**Kick-off: WiFi camera tank**

Our toy retailers want a palm-sized tracked tank that sends live video to a phone over its own WiFi network. It is for children from eight years old who explore the house from another room.

**Volume and cost:** 100,000 a year, at an ex-works cost of US$12 or less without packaging.

**Driving:** hard floors and short carpet, indoors and dry. It crosses a 4 m room in 20 s and turns on the spot.

**Size and mass:** ready to drive, it stays within 135 mm long, 110 mm wide and 115 mm high. It weighs no more than 200 g. It must also run under furniture that stands 70 mm off the floor. The child may prepare it for this by hand, and it may then be longer.

**View:** on command from the phone, the lens rises to at least 70 mm above the floor and looks up by at least 20 degrees. It stays up without power. Children will grab the camera while it moves, and the app may drive it against its end of travel. Neither may damage the drive.

**Radio:** video and control to 15 m indoors.

**Energy:** built in, 3.7 V nominal, for 30 minutes of play at an average of 3 W. It recharges within 3 hours from our existing USB lead, which gives 5 V on a 2.0 x 0.6 mm barrel plug.

**Standards:** EN 71-1 and EN 62115, and the radio rules of our markets. The energy store may be reached only with a tool.

**Shop:** we are a toy maker with a toolroom, plastics moulding, decoration and hand assembly. Our suppliers cover castings, circuit boards, springs, rubber, sheet metal, turned and headed parts, wood and packaging.

The designer's answer:

## What the floor and the child ask

I size the drive at the limit of 200 g, which is 1.96 N, or 0.98 N a track. With friction of 0.7, a track slips at 0.69 N. The belt's middle line runs 17.3 mm from the axle, so that takes 11.9 mN m a side. A turn on the spot needs about half of that. The room asks for 0.2 m/s.

The camera is light, but a hand is not. A 20 N push on an arm of 33 mm makes 660 mN m, far more than small gears can hold. The lift needs a part that gives way.

## Four choices that set the layout

| Choice | Option | Result | Verdict |
|---|---|---|---|
| Track gearing, 0.25 mN m motor | Three spur stages, 27:1 | 4.9 mN m, 0.8 m/s | too weak to turn |
| | One worm, 81:1 at 35% | 7 mN m | little left for carpet |
| | Four spur stages, 81:1 at 65% | 13 mN m, 0.27 m/s | chosen |
| Camera support | Head fixed on one arm | turns 85° with the arm | sees the ceiling |
| | Parallel links or a mast | stays level | no upward look |
| | Unequal four-bar | 26° nose-up at the top | chosen |
| Lift gearing | Spur gears only | can run back | needs current to hold |
| | Worm and two spur stages | holds unpowered if friction suffices | chosen |
| Antenna | Inside the hull | close to motors and cell | range at risk |
| | Bought folding whip | tip at 100 mm, folds flat | chosen |

Each track has its own motor, so steering needs no further mechanism. The hull splits at 20 mm, 1.7 mm above the axles. The axles therefore drop into open notches in the chassis, the front ones together with their drive modules.

## A gear train narrow enough for the hull

The shafts stand in one level row, 8 mm apart. Each stage has 8 teeth driving 24, at module 0.5. Module 0.4 would leave 0.67 mm of wall between a pinion's root and its pin bore; module 0.5 leaves 0.97 mm.

The 12.7 mm wheels overlap in layers 2.3 mm apart. Case and cover are symmetrical about the row, so one pair of moulds serves both sides. The first gear pin has a round hole in the cover. The others have slots along the row, which take up shrinkage but still carry the tooth force across it.

The 3 mm axles run greased in ABS. At 148 rpm the surface moves at 3π × 2.47 = 23 mm/s, so I leave out bushes to save cost. Wear stays open until a life test shows whether the bores can do without them.

## Keeping an endless track on fixed wheels

The wheel centres are fixed at 80 mm, without a tensioner. The rubber loop is moulded for 78 mm, so it sits 1.5% stretched. Its pull is 10.6 mm² × about 5.5 MPa × 0.015 = 0.9 N a run, more than the 0.69 N at which the track slips.

The front wheel has 32 teeth and the belt 79 lugs. The wheel's pitch and the stretched belt's average pitch are both 3.40 mm on the belt's middle line. The lugs are arched and the drums hollowed to suit, which centres the belt between the flanges. A drum that is hollow between two flanges cannot leave a mould that opens along the axle, so each wheel is split at the track's middle and keyed together.

## Raising the camera, and letting go

The arm is 33.2 mm long and the guide link 28.3 mm. Over 85° of arm travel the lens rises from 51 to 81 mm.

The motor drives through 24 × 3.5 × 4 = 336:1, which gives 0.17 × 336 × 0.35 = 20 mN m at the arm. A head estimated at 12 g needs 0.12 N × 33 mm = 4 mN m.

The worm's lead angle is 4.8°. It holds if friction exceeds about 0.08, which greased acetal should give.

A spring-loaded ratchet clutch sits between worm and arm. It is set for 5.5 mN m, or 22 mN m at the arm: just above the motor's rated output. The sector's teeth then see 22 / 8 = 2.75 N, not the 82 N of a 20 N push. The clutch also slips at the end stops, so the lift needs no position sensor.

## Materials and processes at 100,000 a year

| Pieces | Material | Process | What it asks |
|---|---|---|---|
| Hull, head, wheels, gear cases | ABS | injection moulding | draft; hull walls of 1.6 mm; shut-offs leaning 5° |
| Lamp covers | PC, amber and red | injection moulding | 1.1 mm thick, so they stand 0.5 mm proud |
| Gears, worm, arm, link | acetal | injection moulding | straight teeth; worm parted along its axis |
| Tracks | natural rubber | compression moulding | endless, parted on the middle |
| Axles and pins | steel C10C | cold heading from wire; gear pins only cut from it | round steps, chamfered ends |
| Clutch spring | spring steel | coiling | 2.6 mm outside |
| Boards | FR4 | etched and assembled | keyed plugs |

Cutting the axles from bar would waste metal and time at this volume. The 34 plastic designs need a large tooling budget, which the volume has to carry.

## Energy and leads

Thirty minutes at 3 W takes 1.5 Wh, or 405 mAh at 3.7 V. A cell that has aged to 80% of its capacity must have started with 405 / 0.8 = 506 mAh; one of 450 mAh would then last only 27 minutes. I buy a 550 mAh pouch cell with its own protection. It stands 25 mm tall in a pocket of its own at the rear left, held by foam.

Peak current is two track motors limited to 0.6 A each, 0.2 A for the lift and 0.45 A for the electronics. That makes 1.85 A, under the plug's 2 A. A 250 mA charger sits beside the switch and charge socket, in the belly.

The two head leads are clamped in the lift case and in the head bracket, and run under a lip along the arm. Leads to the upper shell have loops, so they can be plugged in with the shell held 40 mm up.

## Building it and opening it again

1. Build the two drive modules, the idlers, and the lift with its arm and clutch.
2. Fit lamps, antenna, fairing and lift to the upper shell, then build the head on its bracket.
3. Load the chassis: switch board, drives, idlers, main board, pods, cell.
4. Plug in the leads, close the shells with two screws from below, and add grille and vents.
5. Stretch the tracks over the wheels.

For service, the grille is peeled off first because it bridges the seam. Two screws then free the upper shell.

## Check against the brief

| Target | Verdict |
|---|---|
| 135 x 110 x 115 mm | met: about 121 x 97 x 100 mm |
| 200 g | met by estimate: 168 g |
| 4 m in 20 s | 15 s at 12,000 motor rpm, but not shown under load: 20 s needs 8,940 rpm, to be measured with the cell nearly empty |
| Turn on the spot; short carpet | torque suffices for the turn by calculation, 13 mN m against about 6; carpet to be tested, as the belly is only 3.2 mm up and must be raised if it drags |
| Under 70 mm | met: about 59 mm, antenna folded |
| Lens at 70 mm, 20° up | met: 81 mm, 26° |
| Stays up unpowered | to be tested: worm friction must exceed about 0.08, or the worm needs a smaller lead angle |
| Grabbed or driven to its end | not met when grabbed at the raised stop, see weak spots; clutch torque to be tested |
| 15 m radio | to be tested |
| 30 minutes at 3 W | met by calculation with a new cell: 2.04 Wh / 3 W = 41 minutes. Also met by calculation with the cell at 80% of its capacity: 550 mAh x 0.8 = 440 mAh, or 1.63 Wh / 3 W = 33 minutes. The cut-off may leave 440 - 405 = 35 mAh of this unused; to be tested |
| 3 h charge, existing lead | plug fits; 550 mAh / 250 mA = 2.2 h, plus the final taper, to be tested |
| EN 71-1, EN 62115, radio rules | to be tested; the cell lies behind screws |
| 100,000 a year | not shown: moulding and heading suit it, but cavities, cycle times and assembly hours must be worked out, for 600,000 compound gears among others |
| US$12 | not costed: parts, tooling and labour must be priced before release; served by shared drive parts, plain ABS bearings and no position sensors |

Weak spots:
- The clutch cannot help when the raised head is pushed against its stop. There I estimate that the ABS yields at about 23 N. A child can push harder, so the parts that carry this push must be strengthened and tested at a force yet to be settled; this may make the lift wider.
- The steel shafts may wear their ABS bores.
- The lamp covers stand proud and can catch a knock. If drop tests loosen them, the hull needs a raised rim round them.

The model that follows still has the weaker lift. That holds up its release, as the cure alters the moulds.

design.py (build123d, millimetres) builds the pieces and their assembly, and ends with product, the parts list, where each made piece names the folder of its shop programs. Its other words: bodies: what moves as one, the first standing still; joins: how the copies of a body hold; joints: a tree, each at 0 in the pose drawn; holds_by: the pair that keeps a setting, or hand, or load; stops: copies that meet at the end of a range; loops: pins that close a linkage; couples: gears, screws, belts and cables; rolls: how it runs on the floor; cables: drawn only; order: each copy with the way it comes from, and how far; show: about six seconds of the product at work; along: threaded on before the wire is fixed; in_place: wound, tied or threaded where it sits; yearly: how many are made in a year; spec: the ratings, loads, sizes and flows of such a product; drives: what moves each axis; tools: tool points with their payload. Part 1 of 3:

FILE: design.py
"""I-Spy Mini, a palm-sized WiFi camera tank. The nose points to -y, and the tank's left is +x."""

import math
from functools import cache

from build123d import *


# ---- Running gear: sprockets in front, smooth idlers behind
TRACK_X, TRACK_W = 40.6, 8.8
DRUM_R, LUG_H, BELT_T, TREAD_H, TREADS = 15.2, 1.5, 1.2, 0.4, 79
AXLE_Y, AXLE_Z = 40, DRUM_R + LUG_H + BELT_T + TREAD_H
RIM_R, FLANGE_R, MOUTH_R, SERRATED_R, SERRATIONS, SPOKES = 17.8, 17.7, 13.9, 17.1, 90, 6
GROOVE_R, GROOVE_W = 16.1, 6.6  # the drums are hollowed to the arch of the track's lugs
TEETH, TOOTH_R, TOOTH_W = 32, 16.6, (1.3, 0.8)  # a sprocket's teeth, and their width at foot and tip
HUB_X, SERRATED_X, CHANNEL_X, WHEEL_X = 30.9, 32.2, (35.6, 45.9), 48.5
SPOKE = [(4.6, 3, 2.3, 1.9), (8.3, 1.85, 1.15, 2.1), (11.5, 2.4, 1.7, 2.5), (14.3, 3.2, 2.5, 3)]  # radius, half widths of foot and top, height
HUB_D, SPOKE_X, DISC_T, SPIGOT_T, SPIGOT_H = 6, 43.5, 1.8, 1.1, 2
AXLE_D, AXLE_NOTCH, AXLE_END = 3, 3.2, 45.1  # the axles run greased, and end on the floor of the wheel's bore
TRACK_SHORT = 1  # the belt is drawn free, not stretched: so much short of its drum at each end
IDLER_RIB_X = 11.5

# ---- Hull: side outlines (y, z) on the centre plane, from nose to tail
HALF_W, SEAM_Z, WALL, EDGE_R, SIDE_DRAFT = 29.7, 20, 1.6, 5, 2
NOSE_Y, TAIL_Y = -60, 58.2
ROOF = [(NOSE_Y, SEAM_Z), (-59.2, 25), (-56.6, 30.3), (-52, 35.2), (-45, 39.2), (-34, 42), (-19, 43.2), (-2, 42.6), (15, 40.8), (31, 38.3), (43, 35.8), (51, 33.6), (55.6, 30.6), (57.7, 25.5), (TAIL_Y, SEAM_Z)]
CHIN = [(NOSE_Y, SEAM_Z), (-59.4, 14.5), (-57.5, 9.6), (-52, 6.1), (-43, 4.2), (-32, 3.2)]
STERN = [(32, 3.2), (41, 4.4), (49.5, 6.3), (55.2, 9.5), (57.7, 14.5), (TAIL_Y, SEAM_Z)]
NOSE_SAG, TAIL_SAG, ROOF_SAG, BELLY_SAG, BELLY_RUN = 2.8, 1.4, 0.7, 2.2, 7  # how far each face falls back at the sides
AXLE_BOSS_D, AXLE_BOSS_X = 12, 30.7
LIP_H, LIP_GAP_X = 1.2, 9.5  # the lip is left out behind the grille
SHELL_SCREWS, SHELL_JOINT_Z = (-48.7, 53.4), 17
# Surround of the turret: its foot (x, y), the way inward in degrees, and its height
SURROUND = [(0, -47, 90, 3.2), (10.2, -44.9, 112, 3.2), (18.7, -38.2, 142, 3.1), (22.9, -27.8, 170, 3), (23.6, -16.5, 182, 3), (22.7, -6, 187, 3), (20.6, 4, 194, 3)]

# ---- Trim: outlines (x, z) on the left side, seen from the front or rear
TRIM_DEEP, TRIM_PROUD, TRIM_FIT = 0.6, 0.5, 0.985  # the plates stand proud of the hull to have a wall that fills
HEADLIGHT = [(11.8, 24), (13.7, 27.2), (17.5, 29), (22.5, 29.8), (27.2, 29.9), (25.8, 23.8)]
TAIL_LIGHT = [(9.3, 26), (13, 29.3), (19, 30.6), (24.6, 28.6), (23, 26.4), (16, 25.7)]
GRILLE = [(-6.3, 13.1), (6.3, 13.1), (8.8, 25.1), (-8.8, 25.1)]
VENT = [(11.6, 13.3), (23.3, 13.3), (23.3, 17), (12.3, 17)]
EXHAUST, EXHAUST_Y = [(8.7, 12.2), (24.5, 12.2), (21.3, 19.4), (12.3, 19.4)], 60
FRONT_LED, REAR_LED = (19.6, -51.3, 26.5), (17.5, 49.6, 28)  # middle of the flange's back
# Side pod: outline (y, z) of its outer face
POD = [(18.2, 17), (15.5, 20.8), (6, 23.9), (-6, 25.3), (-13.5, 23.2), (-16.2, 16.8), (-14.3, 10.6), (-7.5, 8.7), (3, 9.4), (14.5, 13.3)]
POD_X, POD_WALL, POD_PEGS = 38.5, 1.3, (-9, 7)
POD_FOOT = [(30.4, 1.9), (30.9, 1.15), (32, 0.6)]  # the blend into the hull: x, and how far the outline has grown there
DISH, DISH_Y, DISH_DEEP = (15, 17), 25, 1.2  # the hollow in the belly that keeps the switch's knob off the floor

# ---- Turret: straight flanks from a foot (x, y, z) to a shoulder (x, y, z), under one crown
FLANKS = [((0, -29.2, 45.8), (0, -22, 57.4)), ((8.6, -27, 45.7), (7.2, -19.7, 57.2)), ((15.8, -21.2, 45.5), (13.4, -14.2, 56.4)), ((20.4, -11.7, 44), (17.2, -6, 55.4)), ((21.7, -0.5, 42), (18.7, 3, 53.8)),
          ((20.2, 13.5, 40), (18.3, 15, 51.6)), ((16.8, 30, 38), (15.9, 30, 47)), ((10.6, 45, 34.5), (10.2, 45, 39.5)), ((5.2, 54, 31), (4.9, 53.9, 35)), ((0, 57.3, 27), (0, 57.1, 31))]
CROWN = [(-45, 55.5), (-28, 58), (-13, 58.6), (0, 57.8), (14, 55.6), (26, 52), (37, 46.5), (48, 39.4), (57, 32.2), (72, 18)]  # (y, z)
CROWN_R, CAP_T, CAP_EDGE, BAND_T = 72, 1.4, 1.1, 1.3
HEEL, SOLE_SLOPE, RAMP_SLOPE, FLOOR_T, HEAD_GAP = (12.8, 39.5), 7, 37, 1.2, 0.25  # the head's sole and ramp meet at its heel
LENS_Z, LENS_D, EYE_X, EYE_D, EYE_EDGE = 50.8, 7.5, 8.6, 3.8, 0.3
FAIRING_TIP_Z = 29.6  # a land in place of a feather edge
SLOT_X, SLOT_Y = 6.2, (-25.9, 38)
HEAD_SCREW, FAIRING_SCREWS = (13.5, 1), [(-10.5, 31), (10.5, 31)]
DECK_POCKET = (7.3, 13.3, -12, -7)

# ---- Antenna: a stock swivel whip
ANTENNA_AT, ANTENNA_D, ANTENNA_TIP_D = (-24.5, 42), 7.3, 5.7
SEAT_Z, KNUCKLE_Z, SLEEVE_Z, ANTENNA_TOP = 35.8, 40.2, 45, 100
TONGUE_X, TONGUE_R = 2.15, 2.4
STEM_D, STEM_L, STEM_FLAT, STEM_BARB, BARB_ROOM = 4.8, 6, 1.9, 0.35, 0.2  # the panel hole that it snaps into; the barbs pass its boss with room to spring out

# ---- Gears: 20 degree involutes; pinions are shifted out and wheels in
MODULE = 0.5
PINION, WHEEL, SHIFT, BACKLASH = 8, 24, 0.4, 0.1
ADDENDUM, PINION_ADDENDUM, DEDENDUM = 1.1, 0.9, 1.35  # long teeth: their contact ratio is 1.2 with the play of both bores taken up
STAGE = MODULE * (PINION + WHEEL) / 2
PIN_D, PIVOT_D, PLAY, GEAR_PLAY, LEAD_IN = 1, 1.5, 0.15, 0.1, 0.3
PRESS, PIN_PRESS = 0.05, 0.015  # all shafts are knurled where they are pressed in; the thin pins get the lighter press
GEAR_PIN_L, PIVOT_HEAD = 8.5, (2.6, 0.5)
PIN_SEAT, PIN_SLOT, PIN_FORK = PIN_D + 0.03, 0.4, (2.2, 3.2)  # a gear pin's seat in its cover; its travel in a slot; a forked post's plan

# ---- Drive module: four stages of 8:24 in line behind the front axle. Stations are distances from the centre plane
FACE_W, LAYER, OUTPUT_X, OUTPUT_HUB, PIN_SUNK = 1.8, 2.3, 17, 2.2, 5
SEAT_D, NECK_D, AXLE_START = 2.2, 2.7, 12.6  # the drive axle under its gear, and where it passes the next one
CASE_X, CASE_SPLIT_X, COVER_X, CASE_R, CASE_T, POST_D = 16.6, 22, 26.2, 6.8, 1.2, 2.9
MOTOR_U, MOTOR_X, MOTOR_L, MOTOR_D, MOTOR_FLATS = 4 * STAGE, 20.1, 15, 12, 10  # N20 can
MOTOR_BOSS, MOTOR_HOLES, MOTOR_SCREW, MOTOR_SHAFT = (4, 1), (-4.5, 4.5), (1.6, 2.5), 4.7  # N20 face: its pilot and two M1.6 holes
PINION_X = MOTOR_X + CASE_T + 0.2
CASE_SCREWS, CASE_LUG, CASE_STEP = (-10.2, 40.8), (16, 12.4), (3 * STAGE, 3 * STAGE + 1.5)
DRIVE_RATIO, MOTOR_RPM = (WHEEL / PINION) ** 4, 12000

# ---- Lift: an unequal four-bar. Places are (y, z)
ARM_FOOT, ARM_TIP, LINK_FOOT, LINK_TIP = (13, 37), (-20, 41), (20, 42.5), (-8, 46.5)
ARM_X, ARM_R, LINK_X, LINK_R, LIFT_RANGE = 4, 2, 2.1, 1.8, 85
SECTOR, CLUTCH_WHEEL, MESH_ANGLE, WORM_D, WORM_Y = 32, 28, -75, 6, (21.6, 28, 31.2)
WORM_FACE_W, WORM_GEAR_X, WORM_ROOM_Y, WORM_NOSE_D = 1.5, 2.2, 20.8, 2.6  # the gated faces of worm gear and worm keep 0.6 and 0.8 from the cover, for the vestige
SECTOR_X, CLUTCH_X, WORM_X, COLLAR_X, CLUTCH_D = -1.9, -0.4, 3.1, 5, 1.9
CLUTCH = tuple(a + MODULE * (SECTOR + PINION) / 2 * f(math.radians(MESH_ANGLE)) for a, f in zip(ARM_FOOT, (math.cos, math.sin)))
WORM_GEAR = (CLUTCH[0] + MODULE * (CLUTCH_WHEEL + PINION) / 2, CLUTCH[1])
WORM_Z = WORM_GEAR[1] - (MODULE * WHEEL + WORM_D) / 2
LIFT_RATIO = WHEEL * CLUTCH_WHEEL / PINION * SECTOR / PINION
LIFT_X, LIFT_MOTOR_Y, LIFT_MOTOR_D, LIFT_MOTOR_L, LIFT_SHAFT, CRADLE_ROOM = 4.3, 32.7, 7, 14, 5.5, 0.2  # the cradle is longer than the can, at its front
STOP_PIN, ROOM_REAR_Y, STOP_Y, STOP_Z = (24.8, 44.7), 22.4, 27, 46.9  # the block that stops the guide link, and the pin that ties it to both walls
LIFT_OUTLINE = [(-25.6, 33.5), (-3, 33.5), (3, 29.5), (3, 23), (13, 13.2), (LIFT_MOTOR_Y, 13.2), (LIFT_MOTOR_Y, 36.2), (STOP_Y, 36.2), (STOP_Y, STOP_Z), (-25.6, STOP_Z)]
LIFT_ROOM = [(-24.4, 34.7), (-2.6, 34.7), (4.2, 30.2), (4.2, 23.5), (13.5, 14.4), (31.5, 14.4), (31.5, 35), (ROOM_REAR_Y, 35), (ROOM_REAR_Y, 43.4), (22.2, 43.8), (23.6, 49), (-24.4, 49)]
LIFT_SCREWS, LIFT_LUGS, LUG_Z, LUG_T = [(-23.2, 35.9), (16.5, 15.6), (30.3, 33.8)], [(-8.7, -17), (-8.7, 21), (8.7, -3.5)], 33.7, 1.6
CLAMP_SCREWS, CLAMP_SLIT = [(39, WORM_Z + k * 6.3) for k in (-1, 1)], (33.5, 0.25)  # the screws that draw the cover on to the lift motor; where the slit begins, and its width
SPRING_D, SPRING_WIRE, SPRING_FREE, SPRING_FITTED = 2.6, 0.25, 5.5, 3.6
DETENT_R, DETENT_H, DETENT_RAMP = (2.3, 3.3), 0.4, 30
CLUTCH_SLIP = 5.5  # mN m at which the clutch ratchets
BRACKET_X, BRACKET_Y, BRACKET_Z, BRACKET_SCREWS, SCREW_PAD = 4.1, (-14.8, 9), 50.2, (-12.2, 6.5), 0.3
BRACKET_GATE_Y, FLOOR_GATE_Y, GATE_ROOM = -4, 1.5, 2.4  # the two sprues; a hole in the tunnel's roof takes the bracket's vestige
LOBE_Z, BRIDGE_Y, FORK_Z = (38.4, 43), (-23.5, -22.3), 45.3
HEAD_LEAD_D, LEAD_GRIP, LEAD_Z, ARM_LIP = 1.1, 1, 36.75, (10, 23)  # the two head leads; half the width of their clamps; the lower clamp's height; the arm's lip, from its foot

# ---- Boards and cell
BOARD_T = 1
MAIN_BOARD, MAIN_AT = [(-17, -20), (17, -20), (22.5, -11), (22.5, 20), (-22.5, 20), (-22.5, -11)], (0, -25, 28.2)
MAIN_HOLES, MAIN_RESTS = [(-9.5, 7), (9.5, 7), (0, 17.3)], [(-9, -17), (9, -17)]
RADIO, RADIO_Y, RADIO_RISE, RADIO_JACK, HEADER_X, HEADER_PITCH = (33, 22.5), -8.4, 2.5, (-13.5, 8.5), 15, 2
HEADERS, HEADER_Y = {"power": (-HEADER_X, 4), "camera": (HEADER_X, 3)}, RADIO_Y + 3  # place and ways, and pin 1 of both: the radio goes in one way round only
SOCKETS = {"supply": (-17, 11.4), "head": (16.5, 12), "lift": (-8.7, 16.8), "left motor": (14.1, 16.8), "right motor": (-14.1, 16.8), "left tail": (19.5, 16.8), "right tail": (-19.5, 16.8), "left lamp": (19.5, 6), "right lamp": (-19.5, 6)}
CONNECTORS = {"power": (2, 2, 5.9, 4.5, 6), "head": (6, 1.25, 9.25, 3.2, 4.2), "lead": (2, 1.25, 4.25, 3.2, 4.2)}  # ways, pitch and shroud: JST PH, Molex PicoBlade
CONNECTOR_PINS = {"power": (0.55, 0.75), "head": (-0.45, 0.5), "lead": (-0.45, 0.5)}  # the row's place in the shroud, and its drill. Pin 1, which is plus, is always the one toward -x
SWITCH_BOARD, SWITCH_AT, SWITCH_HOLES = (31, 14), (0, 24.2, 10.8), [(-12.5, 3.8), (12.5, 3.8)]
TAIL = 0.8  # pins are clipped to this under their board
SWITCH_Y, SWITCH_PITCH, SWITCH_TRAVEL, JACK_Y, JACK_PITCH = 3, 2.5, 2, -2.5, 3
CELL_SOCKET, LOAD_PADS, WIRE_PITCH = (11.6, -3.8), (-11.8, -4.4), 2.4
HEAD_BOARD = [(-11.5, -5.6), (11.5, -5.6), (11.5, 2), (6.5, 5.6), (-6.5, 5.6), (-11.5, 2)]
HEAD_BOARD_Y, HEAD_LED_RISE, LED_PITCH, HEAD_LEAD_Y = -16, 0.15, 2.54, 4.6
CELL, CELL_AT, TAPE = (8.5, 32, 25), (22.7, 20.5, 20.7), (26, 7, 1.5)  # the cell stands on edge in a pocket of its own, away from all boards
TAPE_GAP = 1.1  # the foam is squeezed to this

# ---- Mouldings
CORNER_R = 0.6  # inside corners: half a wall of 1.2; the outside of such a corner has one wall more
SHUT_OFF = 5  # degrees that a face leans where the mould's halves shut on each other

# ---- Self-tapping screws: pilot and clearance holes
PILOT, CLEAR, SMALL_PILOT, SMALL_CLEAR = 1.6, 2.2, 1.35, 1.9


# ================================================================ Forms that several pieces share
def slope(degrees):
    return math.tan(math.radians(degrees))


def rod(a, b, d):
    """A cylinder from point a to point b."""
    way = Vector(b) - Vector(a)
    return Solid.make_cylinder(d / 2, way.length, Plane(a, z_dir=way))


def peg(a, b, d, draft=0.7):
    """A drafted round, d across at a, that narrows toward b (widens, with a negative draft)."""
    way = Vector(b) - Vector(a)
    return Solid.make_cone(d / 2, d / 2 - way.length * slope(draft), way.length, Plane(a, z_dir=way))


def bore(a, b, d):
    """A hole from a to b, with a lead-in at a."""
    return rod(a, b, d).fuse(Solid.make_cone(d / 2 + LEAD_IN, d / 2, LEAD_IN, Plane(a, z_dir=Vector(b) - Vector(a))))


def block(x0, x1, y0, y1, z0, z1):
    return Solid.make_box(abs(x1 - x0), abs(y1 - y0), abs(z1 - z0), Plane((min(x0, x1), min(y0, y1), min(z0, z1))))


def rib(x0, x1, y0, y1, root, tip, draft=0.7, radius=0):
    """A drafted block that narrows from the height root to the height tip."""
    with BuildPart() as part:
        with BuildSketch(Plane(((x0 + x1) / 2, (y0 + y1) / 2, root), (1, 0, 0), (0, 0, tip - root))) as plan:
            Rectangle(abs(x1 - x0), abs(y1 - y0))
            if radius:
                fillet(plan.vertices(), radius)
        extrude(amount=abs(tip - root), taper=draft)
    return part.part


def across(points, x0, x1):
    """A side outline (y, z), drawn from x0 to x1."""
    return Solid.extrude(Face(Wire.make_polygon([(x0, y, z) for y, z in points])), (x1 - x0, 0, 0))


def along(face, y0, y1):
    """A front outline, sketched as (x, z), drawn from y0 to y1."""
    return Solid.extrude(Plane.XZ.offset(-y0) * face.faces()[0], (0, y1 - y0, 0))


def other_side(shape):
    return shape.mirror(Plane.YZ)


def both_sides(*shapes):
    return [*shapes, *map(other_side, shapes)]


def hull_section(x, inset, upper):
    """The side outline of one half of the hull at x, set in by inset, on a plane that leans with the sides' draft."""
    out, u = [], (x / HALF_W) ** 2
    for line in [ROOF] if upper else [CHIN, STERN]:
        points = []
        for k, (y, z) in enumerate(line):
            before, after = line[max(k - 1, 0)], line[min(k + 1, len(line) - 1)]
            way = Vector(0, 1, 0) if not upper and z == CHIN[-1][1] else Vector(0, after[0] - before[0], after[1] - before[1]).normalized()
            ny, nz = (math.copysign(1, y), 0) if z == SEAM_Z else (-way.Z, way.Y) if upper else (way.Z, -way.Y)
            run = BELLY_RUN * math.copysign(u, y) * max(1 - abs(abs(y) - STERN[0][0]) / 20, 0) * (not upper)
            y += u * (NOSE_SAG * (y / NOSE_Y) ** 4 if y < 0 else -TAIL_SAG * (y / TAIL_Y) ** 4) + run - inset * ny
            z += -u * (ROOF_SAG if upper else BELLY_SAG) * nz - inset * nz
            points.append(Vector(x * (1 - abs(z - SEAM_Z) * slope(SIDE_DRAFT) / HALF_W), y, z))
        steps = [0]
        for a, b in zip(line, line[1:]):
            steps.append(steps[-1] + math.dist(a, b))
        ends = [(b - a).normalized() for a, b in (points[:2], points[-2:])]
        for k, way in ((0, 1), (-1, -1)):
            if line[k][1] == SEAM_Z:  # nose and tail leave the seam with their draft
                ends[k] = Vector(-way * x * slope(SIDE_DRAFT) / HALF_W, slope(2 * SIDE_DRAFT), way if upper else -way).normalized()
        out.append(Edge.make_spline(points, ends, parameters=steps, scale=False))
    if not upper:
        out.insert(1, Edge.make_line(out[0] @ 1, out[1] @ 0))
    return Wire([*out, Edge.make_line(out[-1] @ 1, out[0] @ 0)])


@cache
def hull(upper, inset=0.0):
    """The hull above or below the seam, less a skin of inset: a crowned middle between two rounded edges."""
    flat, r = HALF_W - EDGE_R, EDGE_R - inset
    turns = [math.radians(a) for a in (0, 21, 42, 63, 84)]
    edge = Solid.make_loft([hull_section(flat + r * math.sin(t) / math.sin(turns[-1]), EDGE_R - r * math.cos(t), upper) for t in turns])
    with BuildPart() as part:
        add(Solid.make_loft([hull_section(x, inset, upper) for x in (-flat, 0, flat)]))
        add(both_sides(edge))
    return part.part


def hull_z(x, y, upper=True):
    """The height of the roof, or of the belly, at a place."""
    return (max if upper else min)(p.Z for p, _ in hull(upper).find_intersection_points(Axis((x, y, 0), (0, 0, 1))))


@cache
def surround(inset=0.0):
    """The horseshoe that swells out of the roof round the front of the head."""
    sections = []
    for x, y, way, high in SURROUND:
        inward = Vector(math.cos(math.radians(way)), math.sin(math.radians(way)))

        def at(s, lift):
            p = Vector(x, y) + inward * (s + inset * 0.5)
            return Vector(p.X, p.Y, hull_z(p.X, p.Y) + lift - inset * 1.15)

        flank = Edge.make_bezier(at(-1.2, -0.5), at(1, 0.3), at(1, high - 0.1), at(4.8, high))
        top = Edge.make_bezier(flank @ 1, at(8.6, high + 0.1), at(13, high + 0.2), at(19.5, high + 0.4))
        under = Wire.make_polygon([top @ 1, at(19.5, -5), at(3, -5), flank @ 0], close=False)
        sections.append(Wire([flank, top, *under.edges()]))
    return Solid.make_loft([*map(other_side, sections[:0:-1]), *sections])


@cache
def turret(inset=0.0):
    """The teardrop whose flanks head and fairing share, less a skin of inset."""
    ring = [*[tuple((-x, y, z) for x, y, z in flank) for flank in FLANKS[:0:-1]], *FLANKS[:-1]]
    feet = [Vector(foot[:2]) for foot, _ in ring]
    steps, outlines = [0], []
    for a, b in zip(feet, feet[1:] + feet[:1]):
        steps.append(steps[-1] + (b - a).length)
    closed = lambda points: Edge.make_spline(points + points[:1], [(-1, 0, 0)] * 2, parameters=steps, scale=False)  # square to the centre plane at the tail
    base = closed(feet)
    for z in (24, 60):
        points = []
        for (foot, shoulder), s in zip(ring, steps):
            way, ruling = base.tangent_at(base.closest_points(Vector(foot[:2]))[0]), Vector(shoulder) - Vector(foot)
            points.append(Vector(foot) + ruling * ((z - foot[2]) / ruling.Z) + Vector(-way.Y, way.X) * (inset * ruling.length / ruling.Z))
        outlines.append(Wire([closed(points)]))
    return Solid.make_loft(outlines, ruled=True)


@cache
def crown(drop=0.0):
    """All that lies under the turret's crown, lowered by drop."""
    sections = []
    for x in (-36, 0, 36):
        top = Edge.make_spline([(x, y, z - drop - x * x / (2 * CROWN_R)) for y, z in CROWN])
        sections.append(Wire([top, *Wire.make_polygon([top @ 1, (x, CROWN[-1][0], 0), (x, CROWN[0][0], 0), top @ 0], close=False).edges()]))
    return Solid.make_loft(sections)


def sole_z(y):
    return HEEL[1] + (HEEL[0] - y) * slope(SOLE_SLOPE)


def over_sole(lift=0.0):
    """All that lies above the head's sole and ramp, these raised by lift."""
    sole, ramp = lift / math.cos(math.radians(SOLE_SLOPE)), lift / math.cos(math.radians(RAMP_SLOPE))
    y = HEEL[0] + (sole - ramp) / (slope(SOLE_SLOPE) + slope(RAMP_SLOPE))
    heel = (y, sole_z(y) + sole)
    return across([(-70, sole_z(-70) + sole), heel, (y + 70, heel[1] + 70 * slope(RAMP_SLOPE)), (-70, 100)], -60, 60)


def over_floor():
    """All that lies above the head's floor, whose heel is rounded inside."""
    with BuildPart() as part:
        add(over_sole(FLOOR_T))
        fillet(part.edges().filter_by(Axis.X).sort_by(Axis.Z)[0], CORNER_R)
    return part.part


def footprint(grow):
    """An upright prism on the outline that the turret has where the band meets the head's floor, grown all round."""
    plane = Plane((0, HEEL[0], HEEL[1] + FLOOR_T), (1, 0, 0), (0, slope(SOLE_SLOPE), 1))
    outline = (turret(-grow) & Face.make_rect(200, 200, plane)).faces()[0]
    return Solid.extrude(outline.moved(Pos(0, 0, -6)), (0, 0, 30))


def flank_x(y, z, inset):
    """The turret's half width at a place, less a skin of inset."""
    return max(p.X for p, _ in turret(inset).find_intersection_points(Axis((0, y, z), (1, 0, 0))))


@cache
def roof(inset=0.0):
    """The upper half of the body with its surround and the well for the head, less a skin of inset."""
    with BuildPart() as part:
        add(hull(True, inset))
        add(surround(inset))
        add(block(-5, 5, -28.2, -12, 39, 46))  # fills the horseshoe's middle up to the well's floor
        add(footprint(HEAD_GAP + inset) & over_sole(-HEAD_GAP - inset), mode=Mode.SUBTRACT)
    return part.part


@cache
def turret_cap():
    """The plate that crowns head and fairing."""
    with BuildPart() as part:
        add(turret())
        add(crown(), mode=Mode.INTERSECT)
        fillet(max(part.faces().filter_by(lambda f: f.normal_at().Z > 0.7), key=lambda f: f.area).edges(), CAP_EDGE)
        add(crown(CAP_T), mode=Mode.SUBTRACT)
    return part.part


def pod_outline(x, grow):
    """The pod's teardrop at x, grown all round."""
    line = Edge.make_spline([(x, y, z) for y, z in POD], periodic=True)
    points = [Vector(x, y, z) + line.tangent_at(Vector(x, y, z)).cross(Vector(grow, 0, 0)) for y, z in POD]
    return Wire([Edge.make_spline(points, periodic=True, parameters=list(range(len(POD) + 1)))])


@cache
def pod_form(inset=0.0):
    with BuildPart() as part:
        add(Solid.make_loft([pod_outline(HALF_W - 4, 1.1 - inset), pod_outline(POD_X - inset, 0.2 - inset)], ruled=True))
        fillet(part.faces().sort_by(Axis.X)[-1].edges(), max(1.3 - inset, 0.3))
    return part.part


def seam_band(outer, inner, height, gap):
    """The strip of the seam between two insets, raised by height, with a gap of gap each way behind the grille."""
    faces = [hull(False, inset).faces().sort_by(Axis.Z)[-1] for inset in (outer, inner)]
    return Solid.extrude(Face(faces[0].outer_wire(), [faces[1].outer_wire()]), (0, 0, height)) - block(-gap, gap, -70, -50, 10, 30)


@cache
def whole_hull(inset):
    return hull(True, inset).fuse(hull(False, inset))


@cache
def trim_outline(name, size):
    """A lamp, the grille or a vent as (x, z), scaled by size about its middle."""
    with BuildSketch() as sketch:
        with BuildLine():
            if name == "headlight":
                Spline(HEADLIGHT[:5])
                Polyline(*HEADLIGHT[4:], HEADLIGHT[0])
            elif name == "tail light":
                Spline(TAIL_LIGHT[:4])
                Spline(*TAIL_LIGHT[3:], TAIL_LIGHT[0])
            else:
                Polyline({"grille": GRILLE, "vent": VENT}[name], close=True)
        make_face()
        fillet(sketch.vertices(), 0.8 if name == "grille" else 0.4)
    return scale(sketch.face(), size, about=sketch.face().center(), mode=Mode.PRIVATE)


def trim_bed(name, inset):
    """The part of the hull that a lamp, the grille or a vent lies on."""
    return whole_hull(inset) if name == "grille" else hull(name != "vent", inset)


def trim_prism(name, size=1):
    return along(trim_outline(name, size), *((70, 48) if name == "tail light" else (-70, -49)))


def axle_bosses(tip):
    """The four pads that the wheel hubs bear on, from the seam to the height tip."""
    with BuildPart() as part:
        for y in (-AXLE_Y, AXLE_Y):
            add(both_sides(rod((HALF_W - 1, y, AXLE_Z), (AXLE_BOSS_X + 1, y, AXLE_Z), AXLE_BOSS_D)))
            if tip < SEAM_Z:
                add(both_sides(block(HALF_W - 1, AXLE_BOSS_X + 1, y - AXLE_BOSS_D / 2, y + AXLE_BOSS_D / 2, AXLE_Z, SEAM_Z)))
        add(rib(-AXLE_BOSS_X, AXLE_BOSS_X, -60, 60, SEAM_Z, tip, 1), mode=Mode.INTERSECT)
    return part.part


def notch(x0, x1, y, z, d):
    """A round-bottomed slot for a shaft along x, which widens upward to its mouth."""
    foot = Vector(d / 2, 0).rotate(Axis.Z, -SHUT_OFF)
    mouth = foot + Vector(0, 10).rotate(Axis.Z, -SHUT_OFF)
    with BuildPart() as part:
        with BuildSketch(Plane((x0, y, z), (0, 1, 0), (1, 0, 0))):
            with BuildLine():
                ThreePointArc((-foot.X, foot.Y), (0, -d / 2), foot)
                Polyline(foot, mouth, (-mouth.X, mouth.Y), (-foot.X, foot.Y))
            make_face()
        extrude(amount=x1 - x0)
    return part.part


# ================================================================ Body
def dish(grow):
    """The hollow in the belly round switch and charge socket, grown by a wall's thickness"""
    with BuildPart() as part:
        for rise in (0, DISH_DEEP + grow):
            out = grow * math.sqrt(2) - rise
            with BuildSketch(Plane.XY.offset(CHIN[-1][1] + rise)), Locations((0, DISH_Y)):
                RectangleRounded(DISH[0] + 2 * out, DISH[1] + 2 * out, 5 + out)
        loft()
    return part.part


def cell_side(axis, side):
    """Where one of the cell's faces lies."""
    return CELL_AT[axis] + side * CELL[axis] / 2


def make_chassis():
    on_main = lambda places: [(MAIN_AT[0] + x, MAIN_AT[1] + y, MAIN_AT[2]) for x, y in places]
    board_posts = on_main(MAIN_HOLES) + [(x, SWITCH_AT[1] + y, SWITCH_AT[2]) for x, y in SWITCH_HOLES]
    drive_posts = [(side * CASE_LUG[1], CASE_LUG[0] - AXLE_Y, AXLE_Z - 1) for side in (1, -1)]
    wall, front, rear = cell_side(0, -1) - 0.1, cell_side(1, -1) - 0.35, cell_side(1, 1) + 0.35
    upright = lambda edges: [e for e in edges if e.bounding_box().size.Z > 10]
    with BuildPart() as fittings:  # posts, ribs, the cell's pocket and idler bearings
        add([peg((x, y, z), (x, y, 3), d, -0.6) for d, posts in ((3.6, board_posts), (2.6, on_main(MAIN_RESTS)), (4, drive_posts)) for x, y, z in posts])
        (x, y, _), (_, back, _) = board_posts[1:3]
        add([rib(-x, x, y - 0.7, y + 0.7, 3, SEAM_Z, 0.6), rib(-0.7, 0.7, y, back, 3, SEAM_Z, 0.6)])
        fillet(upright(fittings.edges(Select.NEW)), CORNER_R + 0.2)
        add(peg((0, SHELL_SCREWS[0], SHELL_JOINT_Z), (0, SHELL_SCREWS[0], 3), 6.6, -0.7))
        add(rib(wall - 1.5, HALF_W + 2, front - 1.3, rear + 1.3, 3, SEAM_Z, 0.6) - rib(wall - 0.15, HALF_W + 5, front - 0.05, rear + 0.05, SEAM_Z, 2, 0.6, CORNER_R + 0.2))
        add(both_sides(rib(IDLER_RIB_X - 0.1, IDLER_RIB_X + 1.6, AXLE_Y - 3.6, AXLE_Y + 3.6, 3, SEAM_Z, 0.6)))
        add(both_sides(rib(IDLER_RIB_X + 1, HALF_W, AXLE_Y - 0.7, AXLE_Y + 0.7, 3, AXLE_Z - 2, 0.6)))  # braces the bearing against a pull on the wheel
        fillet(upright(fittings.edges(Select.NEW)), CORNER_R + 0.2)
        add(hull(False, WALL / 2).fuse(block(-15, 15, -46, 0, 10, MAIN_AT[2])), mode=Mode.INTERSECT)
    with BuildPart() as rests:  # the rear screw's boss, and the low ribs under cell and drive cases
        add([peg((0, SHELL_SCREWS[1], SHELL_JOINT_Z), (0, SHELL_SCREWS[1], 3), 6.6, -0.7), rib(-2.6, 2.6, SHELL_SCREWS[1], TAIL_Y + 1, 3, SHELL_JOINT_Z)])
        add([block(CELL_AT[0] + k - 0.6, CELL_AT[0] + k + 0.6, front - 0.5, rear + 0.5, 3, cell_side(2, -1) - TAPE_GAP) for k in (-2, 2)])
        add(both_sides(*[rib(MOTOR_X, CASE_SPLIT_X + 1, u - AXLE_Y - 0.6, u - AXLE_Y + 0.6, 3, AXLE_Z - CASE_R - CASE_T - 0.05) for u in (4, 31)]))
        add(hull(False, WALL / 2), mode=Mode.INTERSECT)
    with BuildPart() as exhaust:
        with BuildSketch() as frame:
            Polygon(*EXHAUST, align=None)
            fillet(frame.vertices(), 1.2)
            offset(amount=-1.1, mode=Mode.SUBTRACT)
        add(along(frame.sketch, EXHAUST_Y, 54))
        add(hull(False, WALL / 2), mode=Mode.SUBTRACT)
    with BuildPart() as part:
        add(hull(False))
        add(axle_bosses(10))
        add(hull(False, WALL), mode=Mode.SUBTRACT)
        add(fittings.part)
        roots = [e for e in part.edges(Select.NEW) if e.center().Z < SEAM_Z - 0.1]
        fillet([e for e in roots if e.center().X < 0 or not rear + 1 < e.center().Y < AXLE_Y - 1], CORNER_R)  # the slit between pocket and brace has room for one round only
        add(seam_band(WALL / 2 + 0.05, WALL, LIP_H, LIP_GAP_X + 0.1))
        add([rests.part, *both_sides(exhaust.part), dish(WALL) & hull(False, WALL / 2)])
        add(dish(0), mode=Mode.SUBTRACT)
        add([s - hull(False, TRIM_DEEP) for s in (trim_prism("grille"), *both_sides(trim_prism("vent")))], mode=Mode.SUBTRACT)
        add(both_sides(notch(IDLER_RIB_X - 1, 32, AXLE_Y, AXLE_Z, AXLE_NOTCH), notch(27, 32, -AXLE_Y, AXLE_Z, AXLE_NOTCH), *[notch(27, 32, y, SEAM_Z - 1.8, 3.6) for y in POD_PEGS]), mode=Mode.SUBTRACT)
        add([peg((0, y, SHELL_JOINT_Z - 1.4), (0, y, 2), 4.1, -0.6) for y in SHELL_SCREWS] + [rod((0, y, 14), (0, y, SEAM_Z), CLEAR) for y in SHELL_SCREWS], mode=Mode.SUBTRACT)
        add([rod((x, y, z), (x, y, z - 5.5), SMALL_PILOT) for x, y, z in board_posts] + [rod((x, y, z), (x, y, z - 7), PILOT) for x, y, z in drive_posts], mode=Mode.SUBTRACT)
        with BuildSketch(Plane.XY.offset(2)):  # charge socket and switch
            with Locations((0, SWITCH_AT[1] + JACK_Y)):
                Circle(2.2)
            with Locations((0, SWITCH_AT[1] + SWITCH_Y)):
                RectangleRounded(SWITCH_TRAVEL + 3, 2.6, 0.6)
        extrude(amount=5, mode=Mode.SUBTRACT)
    return part.part


def lamp_bore(at):
    """The socket of a body LED, out through the nose or the tail."""
    return rod(at, (at[0], math.copysign(75, at[1]), at[2]), 3.05)


def make_upper_shell():
    ax, ay = ANTENNA_AT
    with BuildPart() as fittings:  # screw bosses, lamp sockets, and the keepers of idlers and cell
        add([peg((0, y, SHELL_JOINT_Z), (0, y, 45), 4, -0.6) for y in SHELL_SCREWS])
        add(rib(-1.6, 1.6, SHELL_SCREWS[1], TAIL_Y + 1, 40, SEAM_Z + LIP_H + 0.5, 0.6))
        add([peg((x, y, LUG_Z + LUG_T), (x, y, 46), 4, -0.7) for x, y in LIFT_LUGS])
        add([peg((x, y, 35.2), (x, y, 42), 4.4, -0.7) for x, y in FAIRING_SCREWS])
        add(peg((ax, ay, SEAT_Z - STEM_L + BARB_ROOM), (ax, ay, 40), 7.2, -0.7))
        add(both_sides(rib(IDLER_RIB_X - 0.15, IDLER_RIB_X + 1.65, AXLE_Y - 3.6, AXLE_Y + 3.6, 46, SEAM_Z, 0.6)))
        add([rib(CELL_AT[0] + k - 0.7, CELL_AT[0] + k + 0.7, CELL_AT[1] - TAPE[0] / 2, CELL_AT[1] + TAPE[0] / 2, 46, cell_side(2, 1) + TAPE_GAP, 0.6) for k in (-2, 2)])
        for x, y, z in (FRONT_LED, REAR_LED):
            out = math.copysign(1, y)
            add(both_sides(rib(x - 2.7, x + 2.7, y + 0.95 * out, y + 12 * out, 38, z - 2.6, 0.6)))
        add(roof(WALL / 2).fuse(block(-20, 20, -56, 56, 10, SEAM_Z)), mode=Mode.INTERSECT)
    with BuildPart() as part:
        add(roof())
        add([axle_bosses(30), peg((ax, ay, SEAT_Z), (ax, ay, 31), 7.6, -1)] + [peg((x, y, 38.9), (x, y, 37), 4.4, -1) for x, y in FAIRING_SCREWS])
        add(roof(WALL), mode=Mode.SUBTRACT)
        add(seam_band(WALL / 2, WALL + 1, LIP_H + 0.1, LIP_GAP_X), mode=Mode.SUBTRACT)
        add(fittings.part)
        add([s - whole_hull(TRIM_DEEP) for s in (trim_prism("grille"), *both_sides(trim_prism("headlight"), trim_prism("tail light")))], mode=Mode.SUBTRACT)
        add(both_sides(lamp_bore(FRONT_LED), lamp_bore(REAR_LED)), mode=Mode.SUBTRACT)
        add(block(-SLOT_X, SLOT_X, *SLOT_Y, 30, 50), mode=Mode.SUBTRACT)
        add(both_sides(block(*DECK_POCKET, 30, 50) & over_sole(-HEAD_GAP - 0.6), rod((*HEAD_SCREW, 35), (*HEAD_SCREW, 45), 4)), mode=Mode.SUBTRACT)
        add([rod((0, y, SHELL_JOINT_Z), (0, y, SHELL_JOINT_Z + 8), PILOT) for y in SHELL_SCREWS] + [rod((x, y, LUG_Z), (x, y, LUG_Z + 6.6), PILOT) for x, y in LIFT_LUGS[::2]], mode=Mode.SUBTRACT)
        add([rod((*LIFT_LUGS[1], LUG_Z), (*LIFT_LUGS[1], 45), PILOT)] + [rod((x, y, 34), (x, y, 42), CLEAR) for x, y in FAIRING_SCREWS], mode=Mode.SUBTRACT)
        add([rod((ax, ay, SEAT_Z), (ax, ay, 40), ANTENNA_D + 0.15), rod((ax, ay, SEAT_Z - STEM_L), (ax, ay, 40), STEM_D) - block(ax + STEM_FLAT, ax + 3, ay - 3, ay + 3, 29, 41)], mode=Mode.SUBTRACT)
    return part.part


@cache
def make_left_pod():
    with BuildPart() as part:
        add(pod_form())
        blend = [pod_outline(x, grow) for x, grow in POD_FOOT]
        add([Solid.make_loft(blend), Solid.make_loft([pod_outline(HALF_W - 4, POD_FOOT[0][1] + 0.3), blend[0]])])
        add(pod_form(POD_WALL), mode=Mode.SUBTRACT)
        add(whole_hull(0), mode=Mode.SUBTRACT)
        add(block(0, HALF_W + 0.1, -30, 30, SEAM_Z, 40), mode=Mode.SUBTRACT)  # lets the upper shell lift past
        for y in POD_PEGS:  # hollow pegs that lie in notches of the seam
            z = SEAM_Z - 1.8
            add([rod((HALF_W - WALL, y, z), (HALF_W + 0.2, y, z), 3.5), peg((HALF_W + 0.2, y, z), (POD_X - 0.5, y, z), 3.5, -0.7)])
            add(rod((HALF_W - WALL, y, z), (POD_X - 2, y, z), 1.5), mode=Mode.SUBTRACT)
    return part.part


def make_right_pod():
    with BuildPart() as part:
        add(mirror(make_left_pod(), Plane.YZ, mode=Mode.PRIVATE))
    return part.part


@cache
def trim(name, left=True):
    """A curved plate that fills its recess in the nose or the tail."""
    with BuildPart() as part:
        add(trim_prism(name, TRIM_FIT))
        add(trim_bed(name, -TRIM_PROUD), mode=Mode.INTERSECT)
        add(trim_bed(name, TRIM_DEEP), mode=Mode.SUBTRACT)
        if name in ("grille", "vent"):
            with BuildSketch() as relief:
                if name == "vent":
                    with Locations(((VENT[0][0] + VENT[1][0] + 0.3) / 2, (VENT[0][1] + VENT[2][1]) / 2)), GridLocations(0, 1.05, 1, 3):
                        Rectangle(10.2, 0.5)
                else:
                    add(grille_line(1.3))
                    add(grille_line(1.75), mode=Mode.SUBTRACT)
                    for row, cells in enumerate((3, 4, 3, 4, 5, 4, 5)):
                        with Locations((0, 15.9 + row * 1.08)), GridLocations(2.15, 0, cells, 1):
                            Polygon((-0.85, 0), (-0.5, -0.33), (0.5, -0.33), (0.85, 0), (0.5, 0.33), (-0.5, 0.33), align=None)
            add(Part([along(face, -70, -49) for face in relief.faces()]) - trim_bed(name, -TRIM_PROUD + 0.2), mode=Mode.SUBTRACT)
        if not left:
            mirror(about=Plane.YZ, mode=Mode.REPLACE)
    return part.part


def grille_line(inset):
    """The grille's outline, set in by inset."""
    with BuildSketch() as sketch:
        Polygon(*GRILLE, align=None)
        offset(amount=-inset, mode=Mode.REPLACE)
        fillet(sketch.vertices(), 2.4 - inset)
    return sketch.sketch


def make_left_headlight():
    return trim("headlight")


def make_right_headlight():
    return trim("headlight", False)


def make_left_tail_light():
    return trim("tail light")


def make_right_tail_light():
    return trim("tail light", False)


def make_grille():
    return trim("grille")


def make_left_vent():
    return trim("vent")


def make_right_vent():
    return trim("vent", False)


# ================================================================ Turret
def locators(places, tip):
    """Short ribs, left and right, from the height z, or 3 mm below it if they point up, to the height tip. Each ends at the inside of the turret's flank, as it is at (y, z)."""
    ends = [(min(flank_x(y + k, z, BAND_T + 0.08) for k in (-0.5, 0.5)), y, z) for y, z in places]
    return both_sides(*[block(x - 2.5, x, y - 0.5, y + 0.5, z - 3 if tip > z else z, tip) for x, y, z in ends])


def make_fairing():
    with BuildPart() as part:
        add(turret() & block(-30, 30, HEEL[0], 70, FAIRING_TIP_Z, 70))
        add(crown(CAP_T), mode=Mode.INTERSECT)
        add([over_sole(-HEAD_GAP)], mode=Mode.SUBTRACT)
        add(turret(BAND_T) - over_sole(-HEAD_GAP - FLOOR_T), mode=Mode.SUBTRACT)
        add(hull(True), mode=Mode.SUBTRACT)
        add(block(-SLOT_X, SLOT_X, 0, 25.5, 30, 60), mode=Mode.SUBTRACT)
    return part.part


def make_fairing_cap():
    with BuildPart() as fittings:
        add([peg((x, y, 38.9), (x, y, 54), 4, -0.7) for x, y in FAIRING_SCREWS])
        add(Part(locators([(36, 44.6), (46, 38.7)], 54)) - crown(CAP_T + 1.4))
        add(crown(CAP_T / 2), mode=Mode.INTERSECT)
    with BuildPart() as part:
        add(turret_cap())
        add(over_sole(-HEAD_GAP), mode=Mode.SUBTRACT)
        add(fittings.part)
        add([peg((x, y, 38.9), (x, y, 47.3), PILOT + 0.05, 0.55) for x, y in FAIRING_SCREWS], mode=Mode.SUBTRACT)
    return part.part


def tunnel(grow):
    """The room for bracket and guide link in the head, grown all round."""
    front, half = HEAD_BOARD_Y - BOARD_T, BRACKET_X + 0.25 + grow
    with BuildPart() as part:
        with BuildSketch(Plane.YZ) as side:
            Polygon((front, 30), (30, 30), (30, 45 + grow), (BRACKET_Y[1] + 4, 47 + grow), (BRACKET_Y[1] + 0.2 + grow / 2, BRACKET_Z + grow), (front, BRACKET_Z + grow), align=None)
            brow, dip = side.vertices().filter_by_position(Axis.X, 0, 20).sort_by(Axis.X)
            fillet(brow, CORNER_R + 0.2 + grow)
            fillet(dip, CORNER_R + 0.2 + FLOOR_T - grow)
        extrude(amount=10, both=True)
        add(rib(-half, half, -40, 40, 38, 56, 0.6), mode=Mode.INTERSECT)
        fillet([e for e in part.edges() if e.bounding_box().min.Z > 44 and e.bounding_box().size.X < 1], CORNER_R + grow)
    return part.part


def behind_mouth():
    """All that lies behind the tunnel's mouth, which leans back."""
    return across([(BRACKET_Y[0] - (BRACKET_Z - 30) * slope(SHUT_OFF), 30), (40, 30), (40, 60), (BRACKET_Y[0] + (60 - BRACKET_Z) * slope(SHUT_OFF), 60)], -10, 10)

def make_head_floor():
    board_z = LENS_Z + HEAD_BOARD[0][1]
    with BuildPart() as part:
        add(turret() & crown(CAP_T))
        add(over_floor(), mode=Mode.SUBTRACT)
        add(footprint(-0.08), mode=Mode.INTERSECT)
        add([tunnel(FLOOR_T) & behind_mouth(), *both_sides(peg((*HEAD_SCREW, 45), (*HEAD_SCREW, 40), 5.6, -1))])
        fillet([e for e in part.edges(Select.NEW) if e.center().Y > BRACKET_Y[0] and e.center().Z > HEEL[1]], CORNER_R)
        add([peg((0, y, BRACKET_Z + FLOOR_T + SCREW_PAD), (0, y, BRACKET_Z), 3.8, -1) for y in (*BRACKET_SCREWS, FLOOR_GATE_Y)])
        add(locators([(y, sole_z(y) + FLOOR_T + 1.5) for y in (-22.5, -7, 9)], 38))
        add(both_sides(rib(6.5, 12.7, HEAD_BOARD_Y - BOARD_T - 1.2, HEAD_BOARD_Y + 1.2, 42, board_z + 2.6)))
        add(rib(HEAD_BOARD[0][0] - 0.08, HEAD_BOARD[1][0] + 0.08, HEAD_BOARD_Y - BOARD_T - 0.06, HEAD_BOARD_Y + 0.06, board_z + 2.6, board_z, 0.6), mode=Mode.SUBTRACT)
        add(over_sole(), mode=Mode.INTERSECT)
        add(tunnel(0), mode=Mode.SUBTRACT)
        add(both_sides(peg((*HEAD_SCREW, 43.8), (*HEAD_SCREW, 38), 3.45, -0.7), rod((*HEAD_SCREW, 38), (*HEAD_SCREW, 46), SMALL_CLEAR)), mode=Mode.SUBTRACT)
        add([rod((0, y, 49), (0, y, 53), SMALL_CLEAR) for y in BRACKET_SCREWS], mode=Mode.SUBTRACT)
        add(rod((0, BRACKET_GATE_Y, 49), (0, BRACKET_GATE_Y, 53), GATE_ROOM), mode=Mode.SUBTRACT)
    return part.part


def band_holes():
    """The openings for the lens and the two LEDs."""
    return [peg((x, -17, LENS_Z), (x, -60, LENS_Z), d - 0.2, -1) for x, d in ((0, LENS_D), (-EYE_X, EYE_D), (EYE_X, EYE_D))]


def make_head_band():
    with BuildSketch() as panel:
        Polygon((-12.6, 44), (12.6, 44), (11.6, 53.4), (5, 55.2), (-5, 55.2), (-11.6, 53.4), align=None)
        fillet(panel.vertices().filter_by(lambda v: abs(v.X) > 6), 1)
        fillet(panel.vertices().filter_by(lambda v: abs(v.X) < 6), 20)
    with BuildPart() as part:
        add(turret() & over_floor())
        add(crown(CAP_T), mode=Mode.INTERSECT)
        add(turret(BAND_T), mode=Mode.SUBTRACT)
        add(along(panel.sketch, -40, -14) - turret(0.2), mode=Mode.SUBTRACT)
        add(band_holes(), mode=Mode.SUBTRACT)
        front = part.faces().filter_by(lambda f: f.inner_wires()).sort_by(SortBy.AREA)[0]
        fillet([edge for rim in front.inner_wires() for edge in rim.edges()], EYE_EDGE)
    return part.part


def make_head_cap():
    with BuildPart() as fittings:
        add(both_sides(peg((*HEAD_SCREW, 45), (*HEAD_SCREW, 59), 3.5, -0.7)))
        add(Part(locators([(-7, 55.6), (12, 52.4)], 59)) - crown(CAP_T + 1.5))
        add(both_sides(block(5, 6, HEAD_BOARD_Y - 1.5, HEAD_BOARD_Y + 1.5, LENS_Z + HEAD_BOARD[3][1] + 0.05, 59)))
        add(crown(CAP_T / 2), mode=Mode.INTERSECT)
    with BuildPart() as part:
        add(turret_cap())
        add(over_sole(), mode=Mode.INTERSECT)
        add(fittings.part)
        add(both_sides(peg((*HEAD_SCREW, 45), (*HEAD_SCREW, 54.8), SMALL_PILOT + 0.05, 0.55)), mode=Mode.SUBTRACT)
    return part.part


# ================================================================ Running gear. These pieces turn about z, which is the distance from the centre plane
def drum_line(flange):
    """Half the hollow drum as (r, z), from the wheel's split to one of its flanges."""
    edge = TRACK_X + math.copysign(GROOVE_W / 2, flange - TRACK_X)
    with BuildLine() as line:
        TangentArc((DRUM_R, TRACK_X), (GROOVE_R, edge), tangent=(0, edge - TRACK_X))
        Line((GROOVE_R, edge), (GROOVE_R + 0.03, flange))
    return line.edges()


def wheel_keys(inner):
    """Two wedges that turn one half of a wheel into line with the other as they close, from the radius inner outward"""
    with BuildPart() as part:
        with BuildSketch([Plane.YZ.offset(inner), Plane.YZ.offset(-MOUTH_R - 0.5)]):
            Polygon((-1.6, SPOKE_X), (1.6, SPOKE_X), (0.6, TRACK_X), (-0.6, TRACK_X), align=None)
        extrude(amount=MOUTH_R + 0.5 - inner)
    return part.part


@cache
def make_outer_wheel():
    outer, r = CHANNEL_X[1], AXLE_D / 2 - PIN_PRESS
    with BuildPart() as spoke:
        for radius, foot, top, high in SPOKE:
            with BuildSketch(Plane.YZ.offset(radius)):
                Polygon((-foot, SPOKE_X), (foot, SPOKE_X), (top, SPOKE_X + high), (-top, SPOKE_X + high), align=None)
        loft()
        with BuildSketch(Plane.XY.offset(SPOKE_X + 1.5)):  # flute and two mock bolt holes
            Polygon((6.8, -0.25), (13.5, -0.65), (13.5, 0.65), (6.8, 0.25), align=None)
        with BuildSketch(Plane.XY.offset(SPOKE_X + 2.1)), Locations((12.8, 1.4), (12.8, -1.4)):
            Circle(0.4)
        extrude(amount=3, mode=Mode.SUBTRACT)
        add(Solid.make_sphere(0.45).moved(Pos(5.3, 0, 45.8)))  # mock wheel nut
    with BuildPart() as part:
        with BuildSketch(Plane.XZ):
            with BuildLine():
                add(drum_line(outer))
                Polyline((GROOVE_R + 0.03, outer), (RIM_R, outer), (RIM_R, WHEEL_X - 0.8), (RIM_R - 0.7, WHEEL_X), (15.8, WHEEL_X), (15.5, WHEEL_X - 0.6), (14.5, WHEEL_X - 0.6),
                         (MOUTH_R + 0.1, WHEEL_X - 1.2), (MOUTH_R, SPOKE_X), (MOUTH_R, TRACK_X), (DRUM_R, TRACK_X))
            make_face()
            with BuildLine():  # hub with its domed cap
                Polyline((0, AXLE_END), (r, AXLE_END), (r, TRACK_X + LEAD_IN), (r + LEAD_IN, TRACK_X), (HUB_D / 2, TRACK_X), (HUB_D / 2 + 0.05, SPOKE_X), (5.8, SPOKE_X), (5.7, 45.4), (5.1, 46), (4.1, 46), (4, 46.7))
                RadiusArc((4, 46.7), (0, 47.5), -10.4)
                Line((0, 47.5), (0, AXLE_END))
            make_face()
        revolve(axis=Axis.Z)
        with PolarLocations(0, SPOKES):
            add(spoke.part)
        add(wheel_keys(MOUTH_R - SPIGOT_T))
    return part.part


@cache
def make_inner_wheel():
    face, r, spigot, top = CHANNEL_X[0], AXLE_D / 2 - PIN_PRESS, MOUTH_R - PLAY, TRACK_X + SPIGOT_H
    ring = SERRATED_R - 1.8
    roots = [(spigot - SPIGOT_T, face), (HUB_D / 2 + 0.06, face), (HUB_D / 2 + 0.05, face - DISC_T), (ring, face - DISC_T)]  # where drum, hub and serrated ring stand on the disc
    with BuildPart() as part:
        with BuildSketch(Plane.XY.offset(SERRATED_X)):
            turn = 2 * math.pi / SERRATIONS
            Polygon(*[(r * math.cos((k + f) * turn), r * math.sin((k + f) * turn)) for k in range(SERRATIONS) for f, r in ((-0.2, SERRATED_R), (0.2, SERRATED_R), (0.5, SERRATED_R - 0.5))], align=None)
            Circle(ring + 0.15, mode=Mode.SUBTRACT)
        extrude(amount=2.5)
        with BuildSketch(Plane.XZ) as section:
            with BuildLine():
                add(drum_line(face))
                Polyline((DRUM_R, TRACK_X), (spigot, TRACK_X), (spigot, top - LEAD_IN), (spigot - LEAD_IN, top), (spigot - SPIGOT_T + 0.1, top), *roots[:2], (HUB_D / 2, TRACK_X),
                         (r, TRACK_X), (r, HUB_X + LEAD_IN), (r + LEAD_IN, HUB_X), (HUB_D / 2, HUB_X), *roots[2:], (ring, SERRATED_X), (ring + 0.3, SERRATED_X), (ring + 0.3, face - 0.9),
                         (FLANGE_R, face - 0.9), (FLANGE_R, face), (GROOVE_R + 0.03, face))
            make_face()
            fillet([section.vertices().sort_by_distance(root)[0] for root in roots], DISC_T / 2)
        revolve(axis=Axis.Z)
        add(wheel_keys(MOUTH_R - 2), mode=Mode.SUBTRACT)
    return part.part


def sprocket(half, flange):
    """Half a wheel, with teeth from its flange to the split."""
    foot, tip = TOOTH_W
    with BuildPart() as part:
        add(half)
        with BuildSketch(Plane.XY.offset(flange)), PolarLocations(0, TEETH, 180 / TEETH):
            Polygon((DRUM_R - 0.3, -foot / 2), (TOOTH_R, -tip / 2), (TOOTH_R, tip / 2), (DRUM_R - 0.3, foot / 2), align=None)
        extrude(amount=TRACK_X - flange, taper=0.55)
    return part.part


def make_outer_sprocket():
    return sprocket(make_outer_wheel(), CHANNEL_X[1])


def make_inner_sprocket():
    return sprocket(make_inner_wheel(), CHANNEL_X[0])


def make_track():
    """As moulded, about its own middle, in 70 Shore A. The wheels stretch it by 1.5 % (0.9 N a run), which only keeps its lugs in the sprocket's teeth."""
    r, end = DRUM_R + LUG_H, AXLE_Y - TRACK_SHORT
    path = Wire([Edge.make_tangent_arc((-end - r, 0), (0, -1), (-end, -r)), Edge.make_line((-end, -r), (end, -r)), Edge.make_three_point_arc((end, -r), (end + r, 0), (end, r)),
                 Edge.make_line((end, r), (-end, r)), Edge.make_tangent_arc((-end, r), (-1, 0), (-end - r, 0))])
    with BuildPart() as tread:
        with BuildSketch():
            Polygon((-0.7, -BELT_T + 0.2), (-0.5, -BELT_T - TREAD_H), (0.5, -BELT_T - TREAD_H), (0.7, -BELT_T + 0.2), align=None)
        extrude(amount=TRACK_W / 2 - 0.6, both=True)
    with BuildPart() as lug:
        with BuildSketch(Plane.YZ):
            with BuildLine():
                ThreePointArc((-0.2, -TRACK_W / 2 + 0.1), (LUG_H, 0), (-0.2, TRACK_W / 2 - 0.1))
                Line((-0.2, -TRACK_W / 2 + 0.1), (-0.2, TRACK_W / 2 - 0.1))
            make_face()
        extrude(amount=0.6, both=True)
    with BuildPart() as part:
        with BuildSketch():
            SlotCenterToCenter(2 * end, 2 * (r + BELT_T))
            SlotCenterToCenter(2 * end, 2 * r, mode=Mode.SUBTRACT)
        extrude(amount=TRACK_W / 2, both=True)
        with Locations([Plane(path @ (k / TREADS), path % (k / TREADS), (0, 0, 1)).location for k in range(TREADS)]):
            add([tread.part, lug.part])
    return part.part


def shaft_profile(start, *steps):
    """Half the outline (r, z) of a headed steel shaft with chamfered ends. Each step is a diameter and the station where it ends."""
    stations = [start, *(end for _, end in steps)]
    side = [(d / 2, z) for (d, end), begin in zip(steps, stations) for z in (begin, end)]
    (r0, z0), (r1, z1) = side[0], side[-1]
    c0, c1 = min(LEAD_IN, r0 * 0.4, (side[1][1] - z0) * 0.3), min(LEAD_IN, r1 * 0.4)
    return [(0, z0), (r0 - c0, z0), (r0, z0 + c0), *side[1:-1], (r1, z1 - c1), (r1 - c1, z1), (0, z1)]


def turned(profile):
    with BuildPart() as part:
        with BuildSketch(Plane.XZ):
            Polygon(*profile, align=None)
        revolve(axis=Axis.Z)
    return part.part


DRIVE_AXLE = shaft_profile(AXLE_START, (SEAT_D, OUTPUT_X + FACE_W), (NECK_D, OUTPUT_X + 2 * LAYER - 0.1), (AXLE_D, AXLE_END))  # knurled in the gear and in both sprocket halves
IDLER_AXLE = shaft_profile(IDLER_RIB_X - 1.1, (4.6, IDLER_RIB_X - 0.1), (AXLE_D, AXLE_END))  # knurled in both wheel halves
CLUTCH_SHAFT = shaft_profile(-LIFT_X - CASE_T, (PIVOT_D, CLUTCH_X), (CLUTCH_D, COLLAR_X), (3, COLLAR_X + 0.8), (PIVOT_D, COLLAR_X + 2.2))  # knurled in the pinion
GEAR_PIN = shaft_profile(0, (PIN_D, GEAR_PIN_L))  # knurled in its seat
PIVOT_PIN = shaft_profile(-PIVOT_HEAD[1], (PIVOT_HEAD[0], 0), (PIVOT_D, 2 * (LIFT_X + CASE_T)))  # knurled under the head
HEAD_PIN = shaft_profile(-PIVOT_HEAD[1], (PIVOT_HEAD[0], 0), (PIVOT_D, 2 * BRACKET_X - PIVOT_HEAD[1]))  # knurled under the head


def make_drive_axle():
    return turned(DRIVE_AXLE)


def make_idler_axle():
    return turned(IDLER_AXLE)


def make_clutch_shaft():
    return turned(CLUTCH_SHAFT)


def make_gear_pin():
    return turned(GEAR_PIN)


def make_pivot_pin():
    return turned(PIVOT_PIN)


def make_head_pin():
    return turned(HEAD_PIN)


# ================================================================ Gears, about z
def gear_outline(teeth, shift, phase=0.0):
    """An involute gear with a tooth at the angle phase. A pinion's tips are shortened, to keep a land."""
    pitch, alpha = MODULE * teeth / 2, math.radians(20)
    base, root = pitch * math.cos(alpha), pitch + MODULE * (shift - DEDENDUM)
    tip = pitch + MODULE * (shift + (PINION_ADDENDUM if teeth == PINION else ADDENDUM))
    involute = lambda a: math.tan(a) - a
    half = lambda r: (MODULE * (math.pi / 2 + 2 * shift * math.tan(alpha)) - BACKLASH / 2) / (2 * pitch) + involute(alpha) - involute(math.acos(min(base / r, 1)))
    radii = [max(base, root), (max(base, root) + tip) / 2, tip]
    edges = []
    for k in range(teeth):
        at = lambda r, side, n=k: Vector(r, 0).rotate(Axis.Z, phase + 360 * n / teeth + side * math.degrees(half(r)))
        edges += [Edge.make_three_point_arc(*[at(r, -1) for r in radii]), Edge.make_line(at(tip, -1), at(tip, 1)), Edge.make_three_point_arc(*[at(r, 1) for r in radii[::-1]])]
        gap = [at(radii[0], 1), at(root, 1), at(root, -1, k + 1), at(radii[0], -1, k + 1)]
        edges += [Edge.make_line(a, b) for a, b in zip(gap, gap[1:]) if (a - b).length > 1e-6]
    return Face(Wire(edges))


def compound_gear(wheel_shift, face, pinion_length):
    """A 24-tooth wheel on z = 0, with its 8-tooth pinion below."""
    with BuildPart() as part:
        extrude(gear_outline(WHEEL, wheel_shift, 180 / WHEEL), face, dir=(0, 0, 1))
        extrude(gear_outline(PINION, SHIFT), pinion_length, dir=(0, 0, -1))
        add(bore((0, 0, -pinion_length), (0, 0, face), PIN_D + GEAR_PLAY), mode=Mode.SUBTRACT)
    return part.part


def make_compound_gear():
    return compound_gear(-SHIFT, FACE_W, LAYER)


def make_worm_gear():
    return compound_gear(0, WORM_FACE_W, LAYER + 0.5)


def make_motor_pinion():
    """It is pressed on until the shaft meets the floor of its bore."""
    with BuildPart() as part:
        extrude(gear_outline(PINION, SHIFT), OUTPUT_X + 3 * LAYER + FACE_W - PINION_X, dir=(0, 0, 1))
        add(bore((0, 0, 0), (0, 0, MOTOR_X + MOTOR_SHAFT - PINION_X), PIN_D - 2 * PIN_PRESS), mode=Mode.SUBTRACT)
    return part.part
